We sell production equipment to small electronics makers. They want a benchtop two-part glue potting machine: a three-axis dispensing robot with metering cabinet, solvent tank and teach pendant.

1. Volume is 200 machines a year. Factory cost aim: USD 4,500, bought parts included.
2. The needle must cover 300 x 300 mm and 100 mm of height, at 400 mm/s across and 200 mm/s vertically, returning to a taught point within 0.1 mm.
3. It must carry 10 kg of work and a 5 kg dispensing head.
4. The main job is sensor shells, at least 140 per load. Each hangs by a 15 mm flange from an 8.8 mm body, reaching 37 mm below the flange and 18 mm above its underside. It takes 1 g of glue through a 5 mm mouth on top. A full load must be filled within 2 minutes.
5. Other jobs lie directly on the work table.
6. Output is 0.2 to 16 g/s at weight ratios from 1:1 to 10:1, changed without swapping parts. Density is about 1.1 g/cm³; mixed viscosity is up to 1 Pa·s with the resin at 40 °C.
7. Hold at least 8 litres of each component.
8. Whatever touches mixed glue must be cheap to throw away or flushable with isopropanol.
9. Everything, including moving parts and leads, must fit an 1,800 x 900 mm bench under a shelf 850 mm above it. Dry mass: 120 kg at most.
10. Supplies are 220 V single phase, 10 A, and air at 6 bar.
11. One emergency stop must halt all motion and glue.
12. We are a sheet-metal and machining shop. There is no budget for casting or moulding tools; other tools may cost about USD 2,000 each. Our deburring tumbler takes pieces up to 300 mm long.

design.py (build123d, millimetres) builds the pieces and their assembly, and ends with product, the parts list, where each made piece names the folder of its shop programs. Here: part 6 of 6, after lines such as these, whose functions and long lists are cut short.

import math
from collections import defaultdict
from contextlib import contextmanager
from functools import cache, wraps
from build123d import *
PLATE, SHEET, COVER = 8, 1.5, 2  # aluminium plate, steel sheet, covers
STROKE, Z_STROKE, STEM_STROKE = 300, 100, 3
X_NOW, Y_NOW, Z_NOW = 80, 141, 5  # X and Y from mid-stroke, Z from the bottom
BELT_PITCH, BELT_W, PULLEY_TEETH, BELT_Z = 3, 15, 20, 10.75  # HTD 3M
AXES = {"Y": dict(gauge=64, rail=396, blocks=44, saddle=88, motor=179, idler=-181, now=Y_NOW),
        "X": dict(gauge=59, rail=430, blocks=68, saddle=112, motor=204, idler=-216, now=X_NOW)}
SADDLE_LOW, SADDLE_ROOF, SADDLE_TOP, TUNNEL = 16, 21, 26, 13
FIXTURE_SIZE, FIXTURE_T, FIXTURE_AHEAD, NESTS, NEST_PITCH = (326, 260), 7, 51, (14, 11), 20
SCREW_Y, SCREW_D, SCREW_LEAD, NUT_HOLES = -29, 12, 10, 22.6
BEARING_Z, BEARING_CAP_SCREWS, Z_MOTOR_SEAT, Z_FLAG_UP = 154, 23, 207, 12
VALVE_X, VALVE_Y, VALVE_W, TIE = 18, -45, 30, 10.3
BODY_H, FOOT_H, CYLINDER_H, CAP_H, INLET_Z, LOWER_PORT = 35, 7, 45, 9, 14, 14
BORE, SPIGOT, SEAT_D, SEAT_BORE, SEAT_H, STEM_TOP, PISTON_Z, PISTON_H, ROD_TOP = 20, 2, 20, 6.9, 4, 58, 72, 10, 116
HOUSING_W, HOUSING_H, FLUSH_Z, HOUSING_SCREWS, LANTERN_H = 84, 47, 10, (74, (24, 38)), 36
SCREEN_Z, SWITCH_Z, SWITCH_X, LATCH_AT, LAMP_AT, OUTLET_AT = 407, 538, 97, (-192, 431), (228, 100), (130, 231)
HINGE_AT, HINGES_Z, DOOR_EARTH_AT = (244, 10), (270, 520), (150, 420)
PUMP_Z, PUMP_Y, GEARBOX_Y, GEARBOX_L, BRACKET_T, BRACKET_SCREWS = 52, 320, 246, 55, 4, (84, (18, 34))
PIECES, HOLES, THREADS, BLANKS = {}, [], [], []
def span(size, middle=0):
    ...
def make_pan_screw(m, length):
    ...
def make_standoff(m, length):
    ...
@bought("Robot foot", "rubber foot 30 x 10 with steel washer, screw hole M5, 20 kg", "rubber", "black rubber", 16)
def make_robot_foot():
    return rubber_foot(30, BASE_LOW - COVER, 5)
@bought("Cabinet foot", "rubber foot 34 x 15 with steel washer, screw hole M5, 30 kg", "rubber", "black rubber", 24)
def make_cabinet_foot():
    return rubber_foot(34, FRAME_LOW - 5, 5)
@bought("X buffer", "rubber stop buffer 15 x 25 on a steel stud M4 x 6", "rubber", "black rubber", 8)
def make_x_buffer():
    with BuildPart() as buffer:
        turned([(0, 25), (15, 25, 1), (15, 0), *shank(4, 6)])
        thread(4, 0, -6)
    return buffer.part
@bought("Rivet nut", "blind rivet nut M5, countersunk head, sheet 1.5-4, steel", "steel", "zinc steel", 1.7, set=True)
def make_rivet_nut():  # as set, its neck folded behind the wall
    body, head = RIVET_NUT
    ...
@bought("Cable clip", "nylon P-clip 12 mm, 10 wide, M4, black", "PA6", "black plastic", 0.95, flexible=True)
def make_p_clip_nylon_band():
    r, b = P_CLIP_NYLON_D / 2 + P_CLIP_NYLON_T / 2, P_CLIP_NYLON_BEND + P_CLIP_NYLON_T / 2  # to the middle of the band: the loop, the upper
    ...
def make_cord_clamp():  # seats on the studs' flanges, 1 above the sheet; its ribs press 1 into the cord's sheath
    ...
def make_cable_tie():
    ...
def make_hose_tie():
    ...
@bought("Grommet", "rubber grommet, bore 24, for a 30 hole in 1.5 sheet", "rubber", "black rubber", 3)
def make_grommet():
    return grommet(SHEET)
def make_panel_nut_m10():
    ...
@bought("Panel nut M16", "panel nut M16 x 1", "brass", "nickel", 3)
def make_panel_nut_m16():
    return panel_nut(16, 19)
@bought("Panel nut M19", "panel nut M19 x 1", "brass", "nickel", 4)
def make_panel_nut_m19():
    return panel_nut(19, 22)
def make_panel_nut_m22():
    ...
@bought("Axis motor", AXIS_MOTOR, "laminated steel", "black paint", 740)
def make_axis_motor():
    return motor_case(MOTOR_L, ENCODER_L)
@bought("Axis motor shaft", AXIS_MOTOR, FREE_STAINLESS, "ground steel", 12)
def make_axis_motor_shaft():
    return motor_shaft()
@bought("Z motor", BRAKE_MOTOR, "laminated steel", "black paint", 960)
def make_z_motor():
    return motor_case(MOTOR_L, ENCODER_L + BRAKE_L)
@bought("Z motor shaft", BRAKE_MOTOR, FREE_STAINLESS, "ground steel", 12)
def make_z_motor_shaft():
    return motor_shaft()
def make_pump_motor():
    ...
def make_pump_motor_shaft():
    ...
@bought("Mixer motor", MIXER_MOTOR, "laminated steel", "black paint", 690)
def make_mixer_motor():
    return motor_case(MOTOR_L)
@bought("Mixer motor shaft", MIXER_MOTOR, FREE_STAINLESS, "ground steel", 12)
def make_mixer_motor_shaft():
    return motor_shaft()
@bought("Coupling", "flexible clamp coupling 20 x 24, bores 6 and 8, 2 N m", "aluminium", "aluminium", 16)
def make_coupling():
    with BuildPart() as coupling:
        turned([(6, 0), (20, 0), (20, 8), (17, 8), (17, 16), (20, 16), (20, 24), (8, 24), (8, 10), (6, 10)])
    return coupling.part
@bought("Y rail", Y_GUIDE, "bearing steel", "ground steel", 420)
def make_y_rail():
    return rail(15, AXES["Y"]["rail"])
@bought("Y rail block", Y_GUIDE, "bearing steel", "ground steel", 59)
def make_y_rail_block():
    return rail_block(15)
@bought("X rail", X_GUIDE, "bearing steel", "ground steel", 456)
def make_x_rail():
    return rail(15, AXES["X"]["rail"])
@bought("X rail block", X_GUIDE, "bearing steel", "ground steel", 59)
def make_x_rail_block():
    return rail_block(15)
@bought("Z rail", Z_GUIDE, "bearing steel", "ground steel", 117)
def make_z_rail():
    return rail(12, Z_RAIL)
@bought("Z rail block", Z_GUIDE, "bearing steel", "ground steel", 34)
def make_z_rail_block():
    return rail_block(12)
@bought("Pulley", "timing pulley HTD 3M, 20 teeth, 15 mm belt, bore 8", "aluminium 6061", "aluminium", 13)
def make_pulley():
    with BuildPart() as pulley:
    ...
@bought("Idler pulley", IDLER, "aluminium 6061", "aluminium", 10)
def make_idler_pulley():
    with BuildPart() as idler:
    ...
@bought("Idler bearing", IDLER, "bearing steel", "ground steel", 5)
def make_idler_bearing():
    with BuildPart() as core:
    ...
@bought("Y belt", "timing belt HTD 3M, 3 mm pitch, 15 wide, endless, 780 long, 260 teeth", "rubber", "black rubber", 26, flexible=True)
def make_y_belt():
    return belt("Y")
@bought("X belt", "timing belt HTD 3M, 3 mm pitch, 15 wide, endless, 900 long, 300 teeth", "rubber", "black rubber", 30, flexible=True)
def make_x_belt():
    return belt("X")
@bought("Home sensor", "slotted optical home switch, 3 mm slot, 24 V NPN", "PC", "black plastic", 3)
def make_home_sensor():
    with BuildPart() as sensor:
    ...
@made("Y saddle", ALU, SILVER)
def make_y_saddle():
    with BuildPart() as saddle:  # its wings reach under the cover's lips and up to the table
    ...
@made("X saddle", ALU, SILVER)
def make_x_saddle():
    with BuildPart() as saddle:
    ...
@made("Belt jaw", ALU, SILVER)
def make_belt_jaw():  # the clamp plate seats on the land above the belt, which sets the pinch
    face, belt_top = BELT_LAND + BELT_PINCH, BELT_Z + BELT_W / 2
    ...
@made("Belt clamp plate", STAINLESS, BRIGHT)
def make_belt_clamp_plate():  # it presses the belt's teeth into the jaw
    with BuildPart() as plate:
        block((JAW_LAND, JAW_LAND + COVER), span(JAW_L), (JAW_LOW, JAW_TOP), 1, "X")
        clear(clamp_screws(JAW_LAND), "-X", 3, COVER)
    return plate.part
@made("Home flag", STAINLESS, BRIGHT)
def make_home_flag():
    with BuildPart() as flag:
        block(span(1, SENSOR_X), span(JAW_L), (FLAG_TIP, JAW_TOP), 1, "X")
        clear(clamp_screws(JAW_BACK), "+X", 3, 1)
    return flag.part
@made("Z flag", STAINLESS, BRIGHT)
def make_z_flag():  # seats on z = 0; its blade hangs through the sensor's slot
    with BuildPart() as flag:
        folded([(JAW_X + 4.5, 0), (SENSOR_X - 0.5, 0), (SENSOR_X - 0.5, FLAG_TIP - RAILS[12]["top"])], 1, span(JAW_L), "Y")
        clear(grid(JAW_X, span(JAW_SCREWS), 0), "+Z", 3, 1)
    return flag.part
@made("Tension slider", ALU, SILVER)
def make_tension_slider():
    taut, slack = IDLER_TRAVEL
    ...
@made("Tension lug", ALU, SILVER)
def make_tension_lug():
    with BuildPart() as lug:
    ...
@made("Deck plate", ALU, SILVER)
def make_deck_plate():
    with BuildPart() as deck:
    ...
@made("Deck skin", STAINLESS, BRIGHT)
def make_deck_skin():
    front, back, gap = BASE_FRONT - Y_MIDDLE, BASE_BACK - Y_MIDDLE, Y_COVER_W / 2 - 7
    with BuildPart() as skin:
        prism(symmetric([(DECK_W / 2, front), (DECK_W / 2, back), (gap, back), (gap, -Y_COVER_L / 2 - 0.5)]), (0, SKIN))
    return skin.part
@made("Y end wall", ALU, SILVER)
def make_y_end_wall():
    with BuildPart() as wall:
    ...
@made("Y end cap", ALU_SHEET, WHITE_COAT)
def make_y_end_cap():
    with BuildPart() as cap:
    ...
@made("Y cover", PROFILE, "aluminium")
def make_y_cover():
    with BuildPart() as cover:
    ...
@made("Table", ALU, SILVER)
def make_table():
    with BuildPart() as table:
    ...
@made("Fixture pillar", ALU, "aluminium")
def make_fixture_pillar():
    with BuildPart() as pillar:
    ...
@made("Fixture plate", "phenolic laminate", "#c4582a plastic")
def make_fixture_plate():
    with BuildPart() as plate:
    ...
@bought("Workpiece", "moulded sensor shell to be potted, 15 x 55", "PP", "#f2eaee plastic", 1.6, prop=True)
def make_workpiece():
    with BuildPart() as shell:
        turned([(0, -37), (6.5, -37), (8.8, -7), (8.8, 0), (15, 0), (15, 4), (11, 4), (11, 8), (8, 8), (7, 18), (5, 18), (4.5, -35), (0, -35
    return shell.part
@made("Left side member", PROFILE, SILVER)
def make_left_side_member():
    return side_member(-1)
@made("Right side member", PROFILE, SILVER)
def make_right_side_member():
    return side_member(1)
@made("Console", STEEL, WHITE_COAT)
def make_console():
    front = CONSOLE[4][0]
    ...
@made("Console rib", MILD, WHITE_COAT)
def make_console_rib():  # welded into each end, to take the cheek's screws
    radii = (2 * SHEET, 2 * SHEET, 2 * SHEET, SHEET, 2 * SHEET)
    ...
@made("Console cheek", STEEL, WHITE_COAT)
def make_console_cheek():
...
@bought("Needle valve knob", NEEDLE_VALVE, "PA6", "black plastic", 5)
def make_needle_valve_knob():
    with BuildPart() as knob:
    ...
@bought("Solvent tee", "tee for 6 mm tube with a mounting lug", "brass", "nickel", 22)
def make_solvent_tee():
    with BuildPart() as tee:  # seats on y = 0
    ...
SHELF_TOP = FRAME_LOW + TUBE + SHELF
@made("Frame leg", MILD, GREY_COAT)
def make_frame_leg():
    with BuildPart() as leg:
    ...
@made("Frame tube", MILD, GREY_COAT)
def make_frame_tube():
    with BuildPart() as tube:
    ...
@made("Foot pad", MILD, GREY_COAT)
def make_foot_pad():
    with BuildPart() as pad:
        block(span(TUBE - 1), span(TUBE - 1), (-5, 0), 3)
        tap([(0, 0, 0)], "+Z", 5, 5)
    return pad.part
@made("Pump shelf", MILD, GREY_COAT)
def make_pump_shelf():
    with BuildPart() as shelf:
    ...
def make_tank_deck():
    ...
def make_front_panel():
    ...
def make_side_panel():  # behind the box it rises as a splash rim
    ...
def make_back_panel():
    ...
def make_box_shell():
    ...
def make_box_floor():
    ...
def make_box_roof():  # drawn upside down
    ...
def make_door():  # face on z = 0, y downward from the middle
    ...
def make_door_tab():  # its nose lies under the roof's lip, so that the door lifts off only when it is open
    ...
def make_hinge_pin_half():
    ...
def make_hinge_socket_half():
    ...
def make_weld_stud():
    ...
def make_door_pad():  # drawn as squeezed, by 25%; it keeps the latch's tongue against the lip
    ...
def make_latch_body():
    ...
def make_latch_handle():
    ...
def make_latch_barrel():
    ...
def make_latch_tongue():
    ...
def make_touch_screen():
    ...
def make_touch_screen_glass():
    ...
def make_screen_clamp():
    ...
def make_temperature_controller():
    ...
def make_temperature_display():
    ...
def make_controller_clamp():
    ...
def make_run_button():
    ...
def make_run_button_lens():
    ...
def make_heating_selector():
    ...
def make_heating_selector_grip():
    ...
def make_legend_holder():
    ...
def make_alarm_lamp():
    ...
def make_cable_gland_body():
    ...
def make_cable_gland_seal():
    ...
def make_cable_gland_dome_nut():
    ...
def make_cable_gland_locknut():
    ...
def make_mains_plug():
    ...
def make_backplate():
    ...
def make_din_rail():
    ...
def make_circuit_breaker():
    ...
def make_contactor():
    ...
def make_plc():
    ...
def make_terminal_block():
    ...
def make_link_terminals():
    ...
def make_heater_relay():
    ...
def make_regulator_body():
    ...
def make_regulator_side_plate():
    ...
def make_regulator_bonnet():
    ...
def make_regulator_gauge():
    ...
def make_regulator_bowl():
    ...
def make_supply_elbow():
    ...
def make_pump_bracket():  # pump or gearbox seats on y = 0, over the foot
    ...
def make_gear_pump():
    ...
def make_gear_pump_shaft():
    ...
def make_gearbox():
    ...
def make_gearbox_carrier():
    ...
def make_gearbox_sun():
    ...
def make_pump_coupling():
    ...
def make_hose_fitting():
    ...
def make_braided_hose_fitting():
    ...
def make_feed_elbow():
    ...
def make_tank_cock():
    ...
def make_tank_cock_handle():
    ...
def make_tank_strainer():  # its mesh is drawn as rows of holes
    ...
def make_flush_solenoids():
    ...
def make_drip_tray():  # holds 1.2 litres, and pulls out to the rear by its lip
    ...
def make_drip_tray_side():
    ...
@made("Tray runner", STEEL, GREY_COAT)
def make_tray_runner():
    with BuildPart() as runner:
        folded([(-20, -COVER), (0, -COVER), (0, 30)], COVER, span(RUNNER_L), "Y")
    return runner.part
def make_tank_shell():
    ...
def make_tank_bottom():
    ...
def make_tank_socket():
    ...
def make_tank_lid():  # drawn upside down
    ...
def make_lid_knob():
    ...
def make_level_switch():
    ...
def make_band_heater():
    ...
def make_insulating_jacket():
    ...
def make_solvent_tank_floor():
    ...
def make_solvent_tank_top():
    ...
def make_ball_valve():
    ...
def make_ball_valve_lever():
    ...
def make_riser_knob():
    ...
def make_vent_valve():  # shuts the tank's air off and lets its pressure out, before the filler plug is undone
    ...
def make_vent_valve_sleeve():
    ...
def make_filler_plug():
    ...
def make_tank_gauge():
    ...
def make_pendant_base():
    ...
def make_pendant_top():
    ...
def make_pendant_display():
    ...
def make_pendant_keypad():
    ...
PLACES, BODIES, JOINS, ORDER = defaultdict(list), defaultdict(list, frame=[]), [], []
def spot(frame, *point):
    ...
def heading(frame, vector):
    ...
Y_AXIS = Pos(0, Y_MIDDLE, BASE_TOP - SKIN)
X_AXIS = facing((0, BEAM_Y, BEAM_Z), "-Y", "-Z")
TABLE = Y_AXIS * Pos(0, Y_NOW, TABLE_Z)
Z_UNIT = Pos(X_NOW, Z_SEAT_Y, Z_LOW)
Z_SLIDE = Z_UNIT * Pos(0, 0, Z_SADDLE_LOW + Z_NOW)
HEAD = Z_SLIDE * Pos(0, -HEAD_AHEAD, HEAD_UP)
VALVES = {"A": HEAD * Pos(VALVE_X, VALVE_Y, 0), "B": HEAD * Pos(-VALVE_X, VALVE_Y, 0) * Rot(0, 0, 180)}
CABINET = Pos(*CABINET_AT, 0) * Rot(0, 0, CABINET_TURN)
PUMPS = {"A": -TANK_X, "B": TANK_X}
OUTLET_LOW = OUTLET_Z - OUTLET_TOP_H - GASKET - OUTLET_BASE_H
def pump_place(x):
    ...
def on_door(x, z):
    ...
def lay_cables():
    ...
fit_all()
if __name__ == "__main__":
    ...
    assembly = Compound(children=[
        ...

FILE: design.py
        *[at * make_pump_bracket() for at in PLACES["Pump bracket"]],  # Pump bracket
        *[at * make_gear_pump() for at in PLACES["Gear pump"]],  # Gear pump
        *[at * make_gear_pump_shaft() for at in PLACES["Gear pump shaft"]],  # Gear pump shaft
        *[at * make_pump_coupling() for at in PLACES["Pump coupling"]],  # Pump coupling
        PLACES["Hose fitting"][0] * make_hose_fitting(),  # Hose fitting-1
        PLACES["Braided hose fitting"][0] * make_braided_hose_fitting(),  # Braided hose fitting-1
        *[at * make_feed_elbow() for at in PLACES["Feed elbow"]],  # Feed elbow
        *[at * make_gearbox() for at in PLACES["Gearbox"]],  # Gearbox
        *[at * make_gearbox_carrier() for at in PLACES["Gearbox carrier"]],  # Gearbox carrier
        *[at * make_gearbox_sun() for at in PLACES["Gearbox sun"]],  # Gearbox sun
        *[at * make_pump_motor() for at in PLACES["Pump motor"]],  # Pump motor
        *[at * make_pump_motor_shaft() for at in PLACES["Pump motor shaft"]],  # Pump motor shaft
        PLACES["Drip tray"][0] * make_drip_tray(),  # Drip tray-1
        *[at * make_drip_tray_side() for at in PLACES["Drip tray side"]],  # Drip tray side
        PLACES["Flush solenoids"][0] * make_flush_solenoids(),  # Flush solenoids-1
        PLACES["Tank deck"][0] * make_tank_deck(),  # Tank deck-1
        *[at * make_weld_stud() for at in PLACES["Weld stud"]],  # Weld stud
        *[at * make_cable_gland_body() for at in PLACES["Gland body"]],  # Gland body
        *[at * make_cable_gland_seal() for at in PLACES["Gland seal"]],  # Gland seal
        *[at * make_cable_gland_dome_nut() for at in PLACES["Gland dome nut"]],  # Gland dome nut
        *[at * make_cable_gland_locknut() for at in PLACES["Gland locknut"]],  # Gland locknut
        PLACES["Box shell"][0] * make_box_shell(),  # Box shell-1
        PLACES["Box floor"][0] * make_box_floor(),  # Box floor-1
        PLACES["Box roof"][0] * make_box_roof(),  # Box roof-1
        *[at * make_hinge_pin_half() for at in PLACES["Hinge pin half"]],  # Hinge pin half
        *[at * make_standoff(4, 12) for at in PLACES["Standoff M4x12"]],  # Standoff M4x12
        PLACES["Backplate"][0] * make_backplate(),  # Backplate-1
        PLACES["DIN rail"][0] * make_din_rail(),  # DIN rail-1
        PLACES["Circuit breaker"][0] * make_circuit_breaker(),  # Circuit breaker-1
        PLACES["Contactor"][0] * make_contactor(),  # Contactor-1
        PLACES["PLC"][0] * make_plc(),  # PLC-1
        PLACES["Link terminals"][0] * make_link_terminals(),  # Link terminals-1
        PLACES["Terminal block"][0] * make_terminal_block(),  # Terminal block-1
        PLACES["Heater relay"][0] * make_heater_relay(),  # Heater relay-1
        PLACES["Mixer driver"][0] * make_mixer_driver(),  # Mixer driver-1
        PLACES["Cord clamp"][0] * make_cord_clamp(),  # Cord clamp-1
        PLACES["Alarm lamp"][0] * make_alarm_lamp(),  # Alarm lamp-1
        *[at * make_panel_nut_m22() for at in PLACES["Panel nut M22"]],  # Panel nut M22
        PLACES["Regulator body"][0] * make_regulator_body(),  # Regulator body-1
        PLACES["Regulator bonnet"][0] * make_regulator_bonnet(),  # Regulator bonnet-1
        PLACES["Regulator gauge"][0] * make_regulator_gauge(),  # Regulator gauge-1
        *[at * make_regulator_side_plate() for at in PLACES["Regulator side plate"]],  # Regulator side plate
        *[at * make_regulator_bowl() for at in PLACES["Regulator bowl"]],  # Regulator bowl
        *[at * make_supply_elbow() for at in PLACES["Supply elbow"]],  # Supply elbow
        *[at * make_pan_screw(5, 12) for at in PLACES["Pan screw M5x12"]],  # Pan screw M5x12
        *[at * make_tank_bottom() for at in PLACES["Tank bottom"]],  # Tank bottom
        *[at * make_tank_socket() for at in PLACES["Tank socket"]],  # Tank socket
        *[at * make_tank_shell() for at in PLACES["Tank shell"]],  # Tank shell
        *[at * make_level_switch() for at in PLACES["Level switch"]],  # Level switch
        *[at * make_panel_nut_m10() for at in PLACES["Panel nut M10"]],  # Panel nut M10
        *[at * make_tank_cock() for at in PLACES["Tank cock"]],  # Tank cock
        *[at * make_tank_cock_handle() for at in PLACES["Tank cock handle"]],  # Tank cock handle
        *[at * make_tank_strainer() for at in PLACES["Tank strainer"]],  # Tank strainer
        PLACES["Band heater"][0] * make_band_heater(),  # Band heater-1
        PLACES["Insulating jacket"][0] * make_insulating_jacket(),  # Insulating jacket-1
        *[at * make_tank_lid() for at in PLACES["Tank lid"]],  # Tank lid
        *[at * make_lid_knob() for at in PLACES["Lid knob"]],  # Lid knob
        *[at * make_pan_screw(5, 10) for at in PLACES["Pan screw M5x10"]],  # Pan screw M5x10
        PLACES["Front panel"][0] * make_front_panel(),  # Front panel-1
        PLACES["Back panel"][0] * make_back_panel(),  # Back panel-1
        *[at * make_side_panel() for at in PLACES["Side panel"]],  # Side panel
        PLACES["Door"][0] * make_door(),  # Door-1
        *[at * make_hinge_socket_half() for at in PLACES["Hinge socket half"]],  # Hinge socket half
        PLACES["Door tab"][0] * make_door_tab(),  # Door tab-1
        PLACES["Door pad"][0] * make_door_pad(),  # Door pad-1
        PLACES["Touch screen"][0] * make_touch_screen(),  # Touch screen-1
        PLACES["Touch screen glass"][0] * make_touch_screen_glass(),  # Touch screen glass-1
        PLACES["Screen clamp"][0] * make_screen_clamp(),  # Screen clamp-1
        PLACES["Temperature controller"][0] * make_temperature_controller(),  # Temperature controller-1
        PLACES["Temperature display"][0] * make_temperature_display(),  # Temperature display-1
        PLACES["Controller clamp"][0] * make_controller_clamp(),  # Controller clamp-1
        *[at * make_legend_holder() for at in PLACES["Legend holder"]],  # Legend holder
        PLACES["Run button"][0] * make_run_button(),  # Run button-1
        PLACES["Run button lens"][0] * make_run_button_lens(),  # Run button lens-1
        PLACES["Heating selector"][0] * make_heating_selector(),  # Heating selector-1
        PLACES["Heating selector grip"][0] * make_heating_selector_grip(),  # Heating selector grip-1
        PLACES["Latch body"][0] * make_latch_body(),  # Latch body-1
        PLACES["Latch handle"][0] * make_latch_handle(),  # Latch handle-1
        PLACES["Latch barrel"][0] * make_latch_barrel(),  # Latch barrel-1
        PLACES["Latch tongue"][0] * make_latch_tongue(),  # Latch tongue-1
        PLACES["Mains plug"][0] * make_mains_plug(),  # Mains plug-1
        PLACES["Solvent tank floor"][0] * make_solvent_tank_floor(),  # Solvent tank floor-1
        PLACES["Solvent tank top"][0] * make_solvent_tank_top(),  # Solvent tank top-1
        PLACES["Ball valve"][0] * make_ball_valve(),  # Ball valve-1
        PLACES["Ball valve lever"][0] * make_ball_valve_lever(),  # Ball valve lever-1
        PLACES["Riser knob"][0] * make_riser_knob(),  # Riser knob-1
        PLACES["Vent valve"][0] * make_vent_valve(),  # Vent valve-1
        PLACES["Vent valve sleeve"][0] * make_vent_valve_sleeve(),  # Vent valve sleeve-1
        PLACES["Tank gauge"][0] * make_tank_gauge(),  # Tank gauge-1
        PLACES["Filler plug"][0] * make_filler_plug(),  # Filler plug-1
        PLACES["Pendant base"][0] * make_pendant_base(),  # Pendant base-1
        PLACES["Pendant top"][0] * make_pendant_top(),  # Pendant top-1
        PLACES["Pendant display"][0] * make_pendant_display(),  # Pendant display-1
        PLACES["Pendant keypad"][0] * make_pendant_keypad(),  # Pendant keypad-1
        *[at * make_pendant_plug() for at in PLACES["Pendant plug"]],  # Pendant plug
        *[at * make_plug_screw() for at in PLACES["Plug screw"]],  # Plug screw
        *[at * make_cable_tie() for at in PLACES["Cable tie"]],  # Cable tie
        PLACES["Hose tie"][0] * make_hose_tie(),  # Hose tie-1
    ])

    def joint(name, kind, on, moves, frame, at, axis, **more):
        return {"name": name, "type": kind, "on": on, "moves": moves, "at": spot(frame, *at), "axis": heading(frame, axis), **more}

    BELT_AXES = (("Y", Y_AXIS, "table", 1), ("X", X_AXIS, "carriage", 2))
    SIDES = (("A", 1), ("B", 2))
    product = {
        "name": "benchtop AB glue potting machine: three-axis gantry dispensing robot with metering cabinet",
        "yearly": 200,
        "pieces": PIECES,
        "bodies": dict(BODIES),
        # Screws of the axes and the head, the pulleys' set screws and the valve stems take medium thread lock; pipe threads and needles take PTFE tape.
        "joins": JOINS,
        "joints": [
            *(joint(a, "slide", "frame", body, frame, (0, AXES[a]["now"], SADDLE_LOW), "+Y", range=list(span(STROKE, -AXES[a]["now"]))) for a, frame, body, _ in BELT_AXES),
            joint("Z", "slide", "carriage", "head", Z_SLIDE, (0, SCREW_Y, 0), "+Z", range=[-Z_NOW, Z_STROKE - Z_NOW]),
            *(joint(f"{a} {name}", "hinge", "frame", f"{a} {name}", frame, (0, AXES[a][key], BELT_Z), "+Z") for a, frame, _, _ in BELT_AXES for name, key in (("rotor", "motor"), ("idler", "idler"))),
            joint("Z rotor", "hinge", "carriage", "Z rotor", Z_UNIT, (0, SCREW_Y, BEARING_Z), "+Z"),
            joint("mixer", "hinge", "head", "mixer", HEAD, (0, 0, HOUSING_H), "+Z"),
            *(joint(f"valve {s}", "slide", "head", f"stem {s}", VALVES[s], (0, 0, PISTON_Z), "-Z", range=[0, STEM_STROKE]) for s in VALVES),
            *(joint(f"pump {s}", "hinge", "frame", f"pump {s} shaft", CABINET * pump_place(x), (0, 0, 0), "+Z") for s, x in PUMPS.items()),
            *(joint(f"pump {s} rotor", "hinge", "frame", f"pump {s} rotor", CABINET, (x, GEARBOX_Y - GEARBOX_L, SHELF_TOP + PUMP_Z), "-Y") for s, x in PUMPS.items()),
            joint("door", "hinge", "frame", "door", CABINET, (*HINGE_AT, HINGES_Z[0]), "+Z", range=[0, 108], after={"latch": 90}, lifts_off=True, holds_by="hand"),
            joint("latch", "hinge", "door", "latch", CABINET * on_door(*LATCH_AT), (0, 0, 0), "+Z", range=[0, 90]),
        ],
        "couples": [
            *({"follows": f"{a} rotor", "drive": a, "ratio": 360 / (PULLEY_TEETH * BELT_PITCH), "between": [f"Pulley-{n}", f"Belt jaw-{n}"], "belt": f"{a} belt-1"} for a, _, _, n in BELT_AXES),
            *({"follows": f"{a} idler", "drive": f"{a} rotor", "between": [f"Idler pulley-{n}", f"Pulley-{n}"], "belt": f"{a} belt-1"} for a, _, _, n in BELT_AXES),
            {"follows": "Z rotor", "drive": "Z", "ratio": -360 / SCREW_LEAD, "between": ["Ball screw-1", "Ball nut-1"], "unit": True},
            *({"follows": f"pump {s} rotor", "drive": f"pump {s}", "ratio": 5, "between": [f"Gearbox sun-{n}", f"Gearbox carrier-{n}"], "unit": True} for s, n in SIDES),
        ],
        "stops": [stop for s, n in SIDES for stop in ({"joint": f"valve {s}", "at": 0, "between": [f"Valve stem-{n}", f"Valve seat-{n}"]},
                                                       {"joint": f"valve {s}", "at": STEM_STROKE, "between": [f"Stroke nut-{n}", f"Cylinder cap-{n}"]})],
        "springs": [{"copy": f"Valve spring-{n}", "from": ["head", spot(VALVES[s], 0, 0, CYLINDER_Z + SPIGOT)], "to": [f"stem {s}", spot(VALVES[s], 0, 0, PISTON_Z)]} for s, n in SIDES],
        "drives": [
            *({"joint": a, "by": [f"Axis motor-{n}", f"Axis motor shaft-{n}"], "rated": 60, "peak": 120, "speed": 400} for a, _, _, n in BELT_AXES),
            {"joint": "Z", "by": ["Z motor-1", "Z motor shaft-1"], "rated": 220, "peak": 450, "speed": 200, "brake": True},
            {"joint": "mixer", "by": ["Mixer motor-1", "Mixer motor shaft-1"], "rated": 0.4, "peak": 1, "speed": 6000},
            # One pilot solenoid switches both valves together; without air their springs shut them.
            *({"joint": f"valve {s}", "by": [f"Air cylinder-{n}", f"Valve piston-{n}"], "rated": 110, "peak": 170, "speed": 60} for s, n in SIDES),
            *({"joint": f"pump {s}", "by": [f"Pump motor-{n}", f"Pump motor shaft-{n}"], "rated": 2.4, "peak": 8, "speed": 1350} for s, n in SIDES),
        ],
        "tools": [{"on": "Needle-1", "at": spot(HEAD, -NEST_PITCH / 2, 0, OUTLET_LOW - NEEDLE_L), "payload_kg": 5},
                  {"on": "Table-1", "at": spot(TABLE, 20, 20, PLATE), "payload_kg": 10}],
        # Rails: 220 V 10 A from the plug through the breaker, to both supplies, the heater relay (band heater, 1.3 A) and the temperature controller.
        # Robot, 24 V 14.6 A behind the fused inlet and the rocker: motion board 1 A, fan 0.1 A, and through the safety relay three drivers (5 A peak each).
        #   X, Y, Z motors, 2.8 A: drivers X, Y, Z, one 6 mm hybrid cable each for phases and encoder; X behind the left post, Z through the drag chain.
        #   Z brake, 0.3 A: the board's brake output, in the Z motor's cable. Home sensors: the board's home inputs, 2.5 mm cables.
        #   Emergency stop: both channels of the safety relay. Its contacts: 1, which opens 0.3 s late, drivers X and Y; 2 driver Z and the brake;
        #   3 the board's stop input, on which it brakes X and Y; 4 and 5 in series the link's stop loop. All leads of the button box share one cord.
        #   Buttons (reset, purge, start), pendant and IO socket: the board's plugs of those names. The reset button's second contact closes the safety relay's reset loop.
        #   Each pin-out has a JST housing of its own: supply VH 2, stop PH 4; XH 2 brake, 3 home, 4 pendant, 5 link, 6 drives, 7 buttons, 8 IO.
        # Link socket: pins 1 to 4 from the board's link plug to the PLC; 5 and 6 the stop loop, wired straight from the relay and in series with the contactor's coil;
        #   7 and 8 the contactor's mirror contact, in series with the reset button. A pressed stop or a pulled link drops the contactor, whatever the PLC does.
        # Cabinet, 24 V 14.6 A: PLC 0.5 A, touch screen 0.4 A, and through the contactor three drivers (5 A peak at most each) and all solenoids, 0.6 A.
        #   Pump motors A and B with encoders, 2.8 A: a closed-loop driver and a 6 mm cable each. Mixer motor, 2.8 A: the open-loop driver, through the drag chain.
        #   Pilot and flush solenoids: PLC outputs on the switched rail; without it the glue and solvent valves shut. Alarm lamp: a PLC output.
        #   Level and pressure switches, run button: PLC inputs. The heater relay's control returns through a PLC output, which opens when tank A's float drops.
        # Earth: rear panel, bottom panel, console and supply of the robot; backplate, door, deck and supply of the cabinet; the solvent tank.
        # Encoder pairs and the thermocouple run within the cables of their motors and of the heater
        "cables": lay_cables(),
        "order": ORDER,
        "show": [move for shot, (x, y) in enumerate(((-200, 0), (-80, -200), (40, -100)), 1) for move in (
            {"move": {"Z": 60 if shot == 1 else 15}, "seconds": 0.3},
            {"move": {"X": x, "Y": y}, "seconds": 0.7},
            {"move": {"Z": -3}, "seconds": 0.35},
            {"move": {"valve A": STEM_STROKE, "valve B": STEM_STROKE}, "seconds": 0.1},
            {"move": {"pump A": 180 * shot, "pump B": 90 * shot, "mixer": 1800 * shot}, "seconds": 0.5, "steady": True},
            {"move": {"valve A": 0, "valve B": 0}, "seconds": 0.1})],
        "carries": [{"on": ["Table-1"], "newtons": 100}],
        "edge": [0, -1, 25],
        "tolerances": {name: {"features": [{"at": [x, y, z], "size": "H7", "position": 0.02} for x, y, _ in MANIFOLD_DOWELS]} for name, z in (("Manifold", -3), ("Spindle housing", 3))},
        "spec": {"grams": 101000,
                 "volts": 220, "watts": 1000, "hot": {"Band heater-1": 80},
                 # Flushed with isopropanol at 2 bar; the tank's relief opens at 3 bar, the pumps' at 20.
                 "loads": [{"in": "Tank shell-3", "bar": 3}, *({"in": f"Air cylinder-{n}", "bar": 6} for _, n in SIDES)],
                 "flows": [{"of": "resin", "bar": 10, "in": spot(VALVES[s], VALVE_W / 2 - 3, 0, INLET_Z), "out": spot(HEAD, NEST_PITCH / 2, 0, OUTLET_LOW - NEEDLE_L + 1),
                            "open": {f"valve {s}": STEM_STROKE}, "shut": {f"valve {s}": 0}, "bore": 1.2} for s in VALVES]},
    }
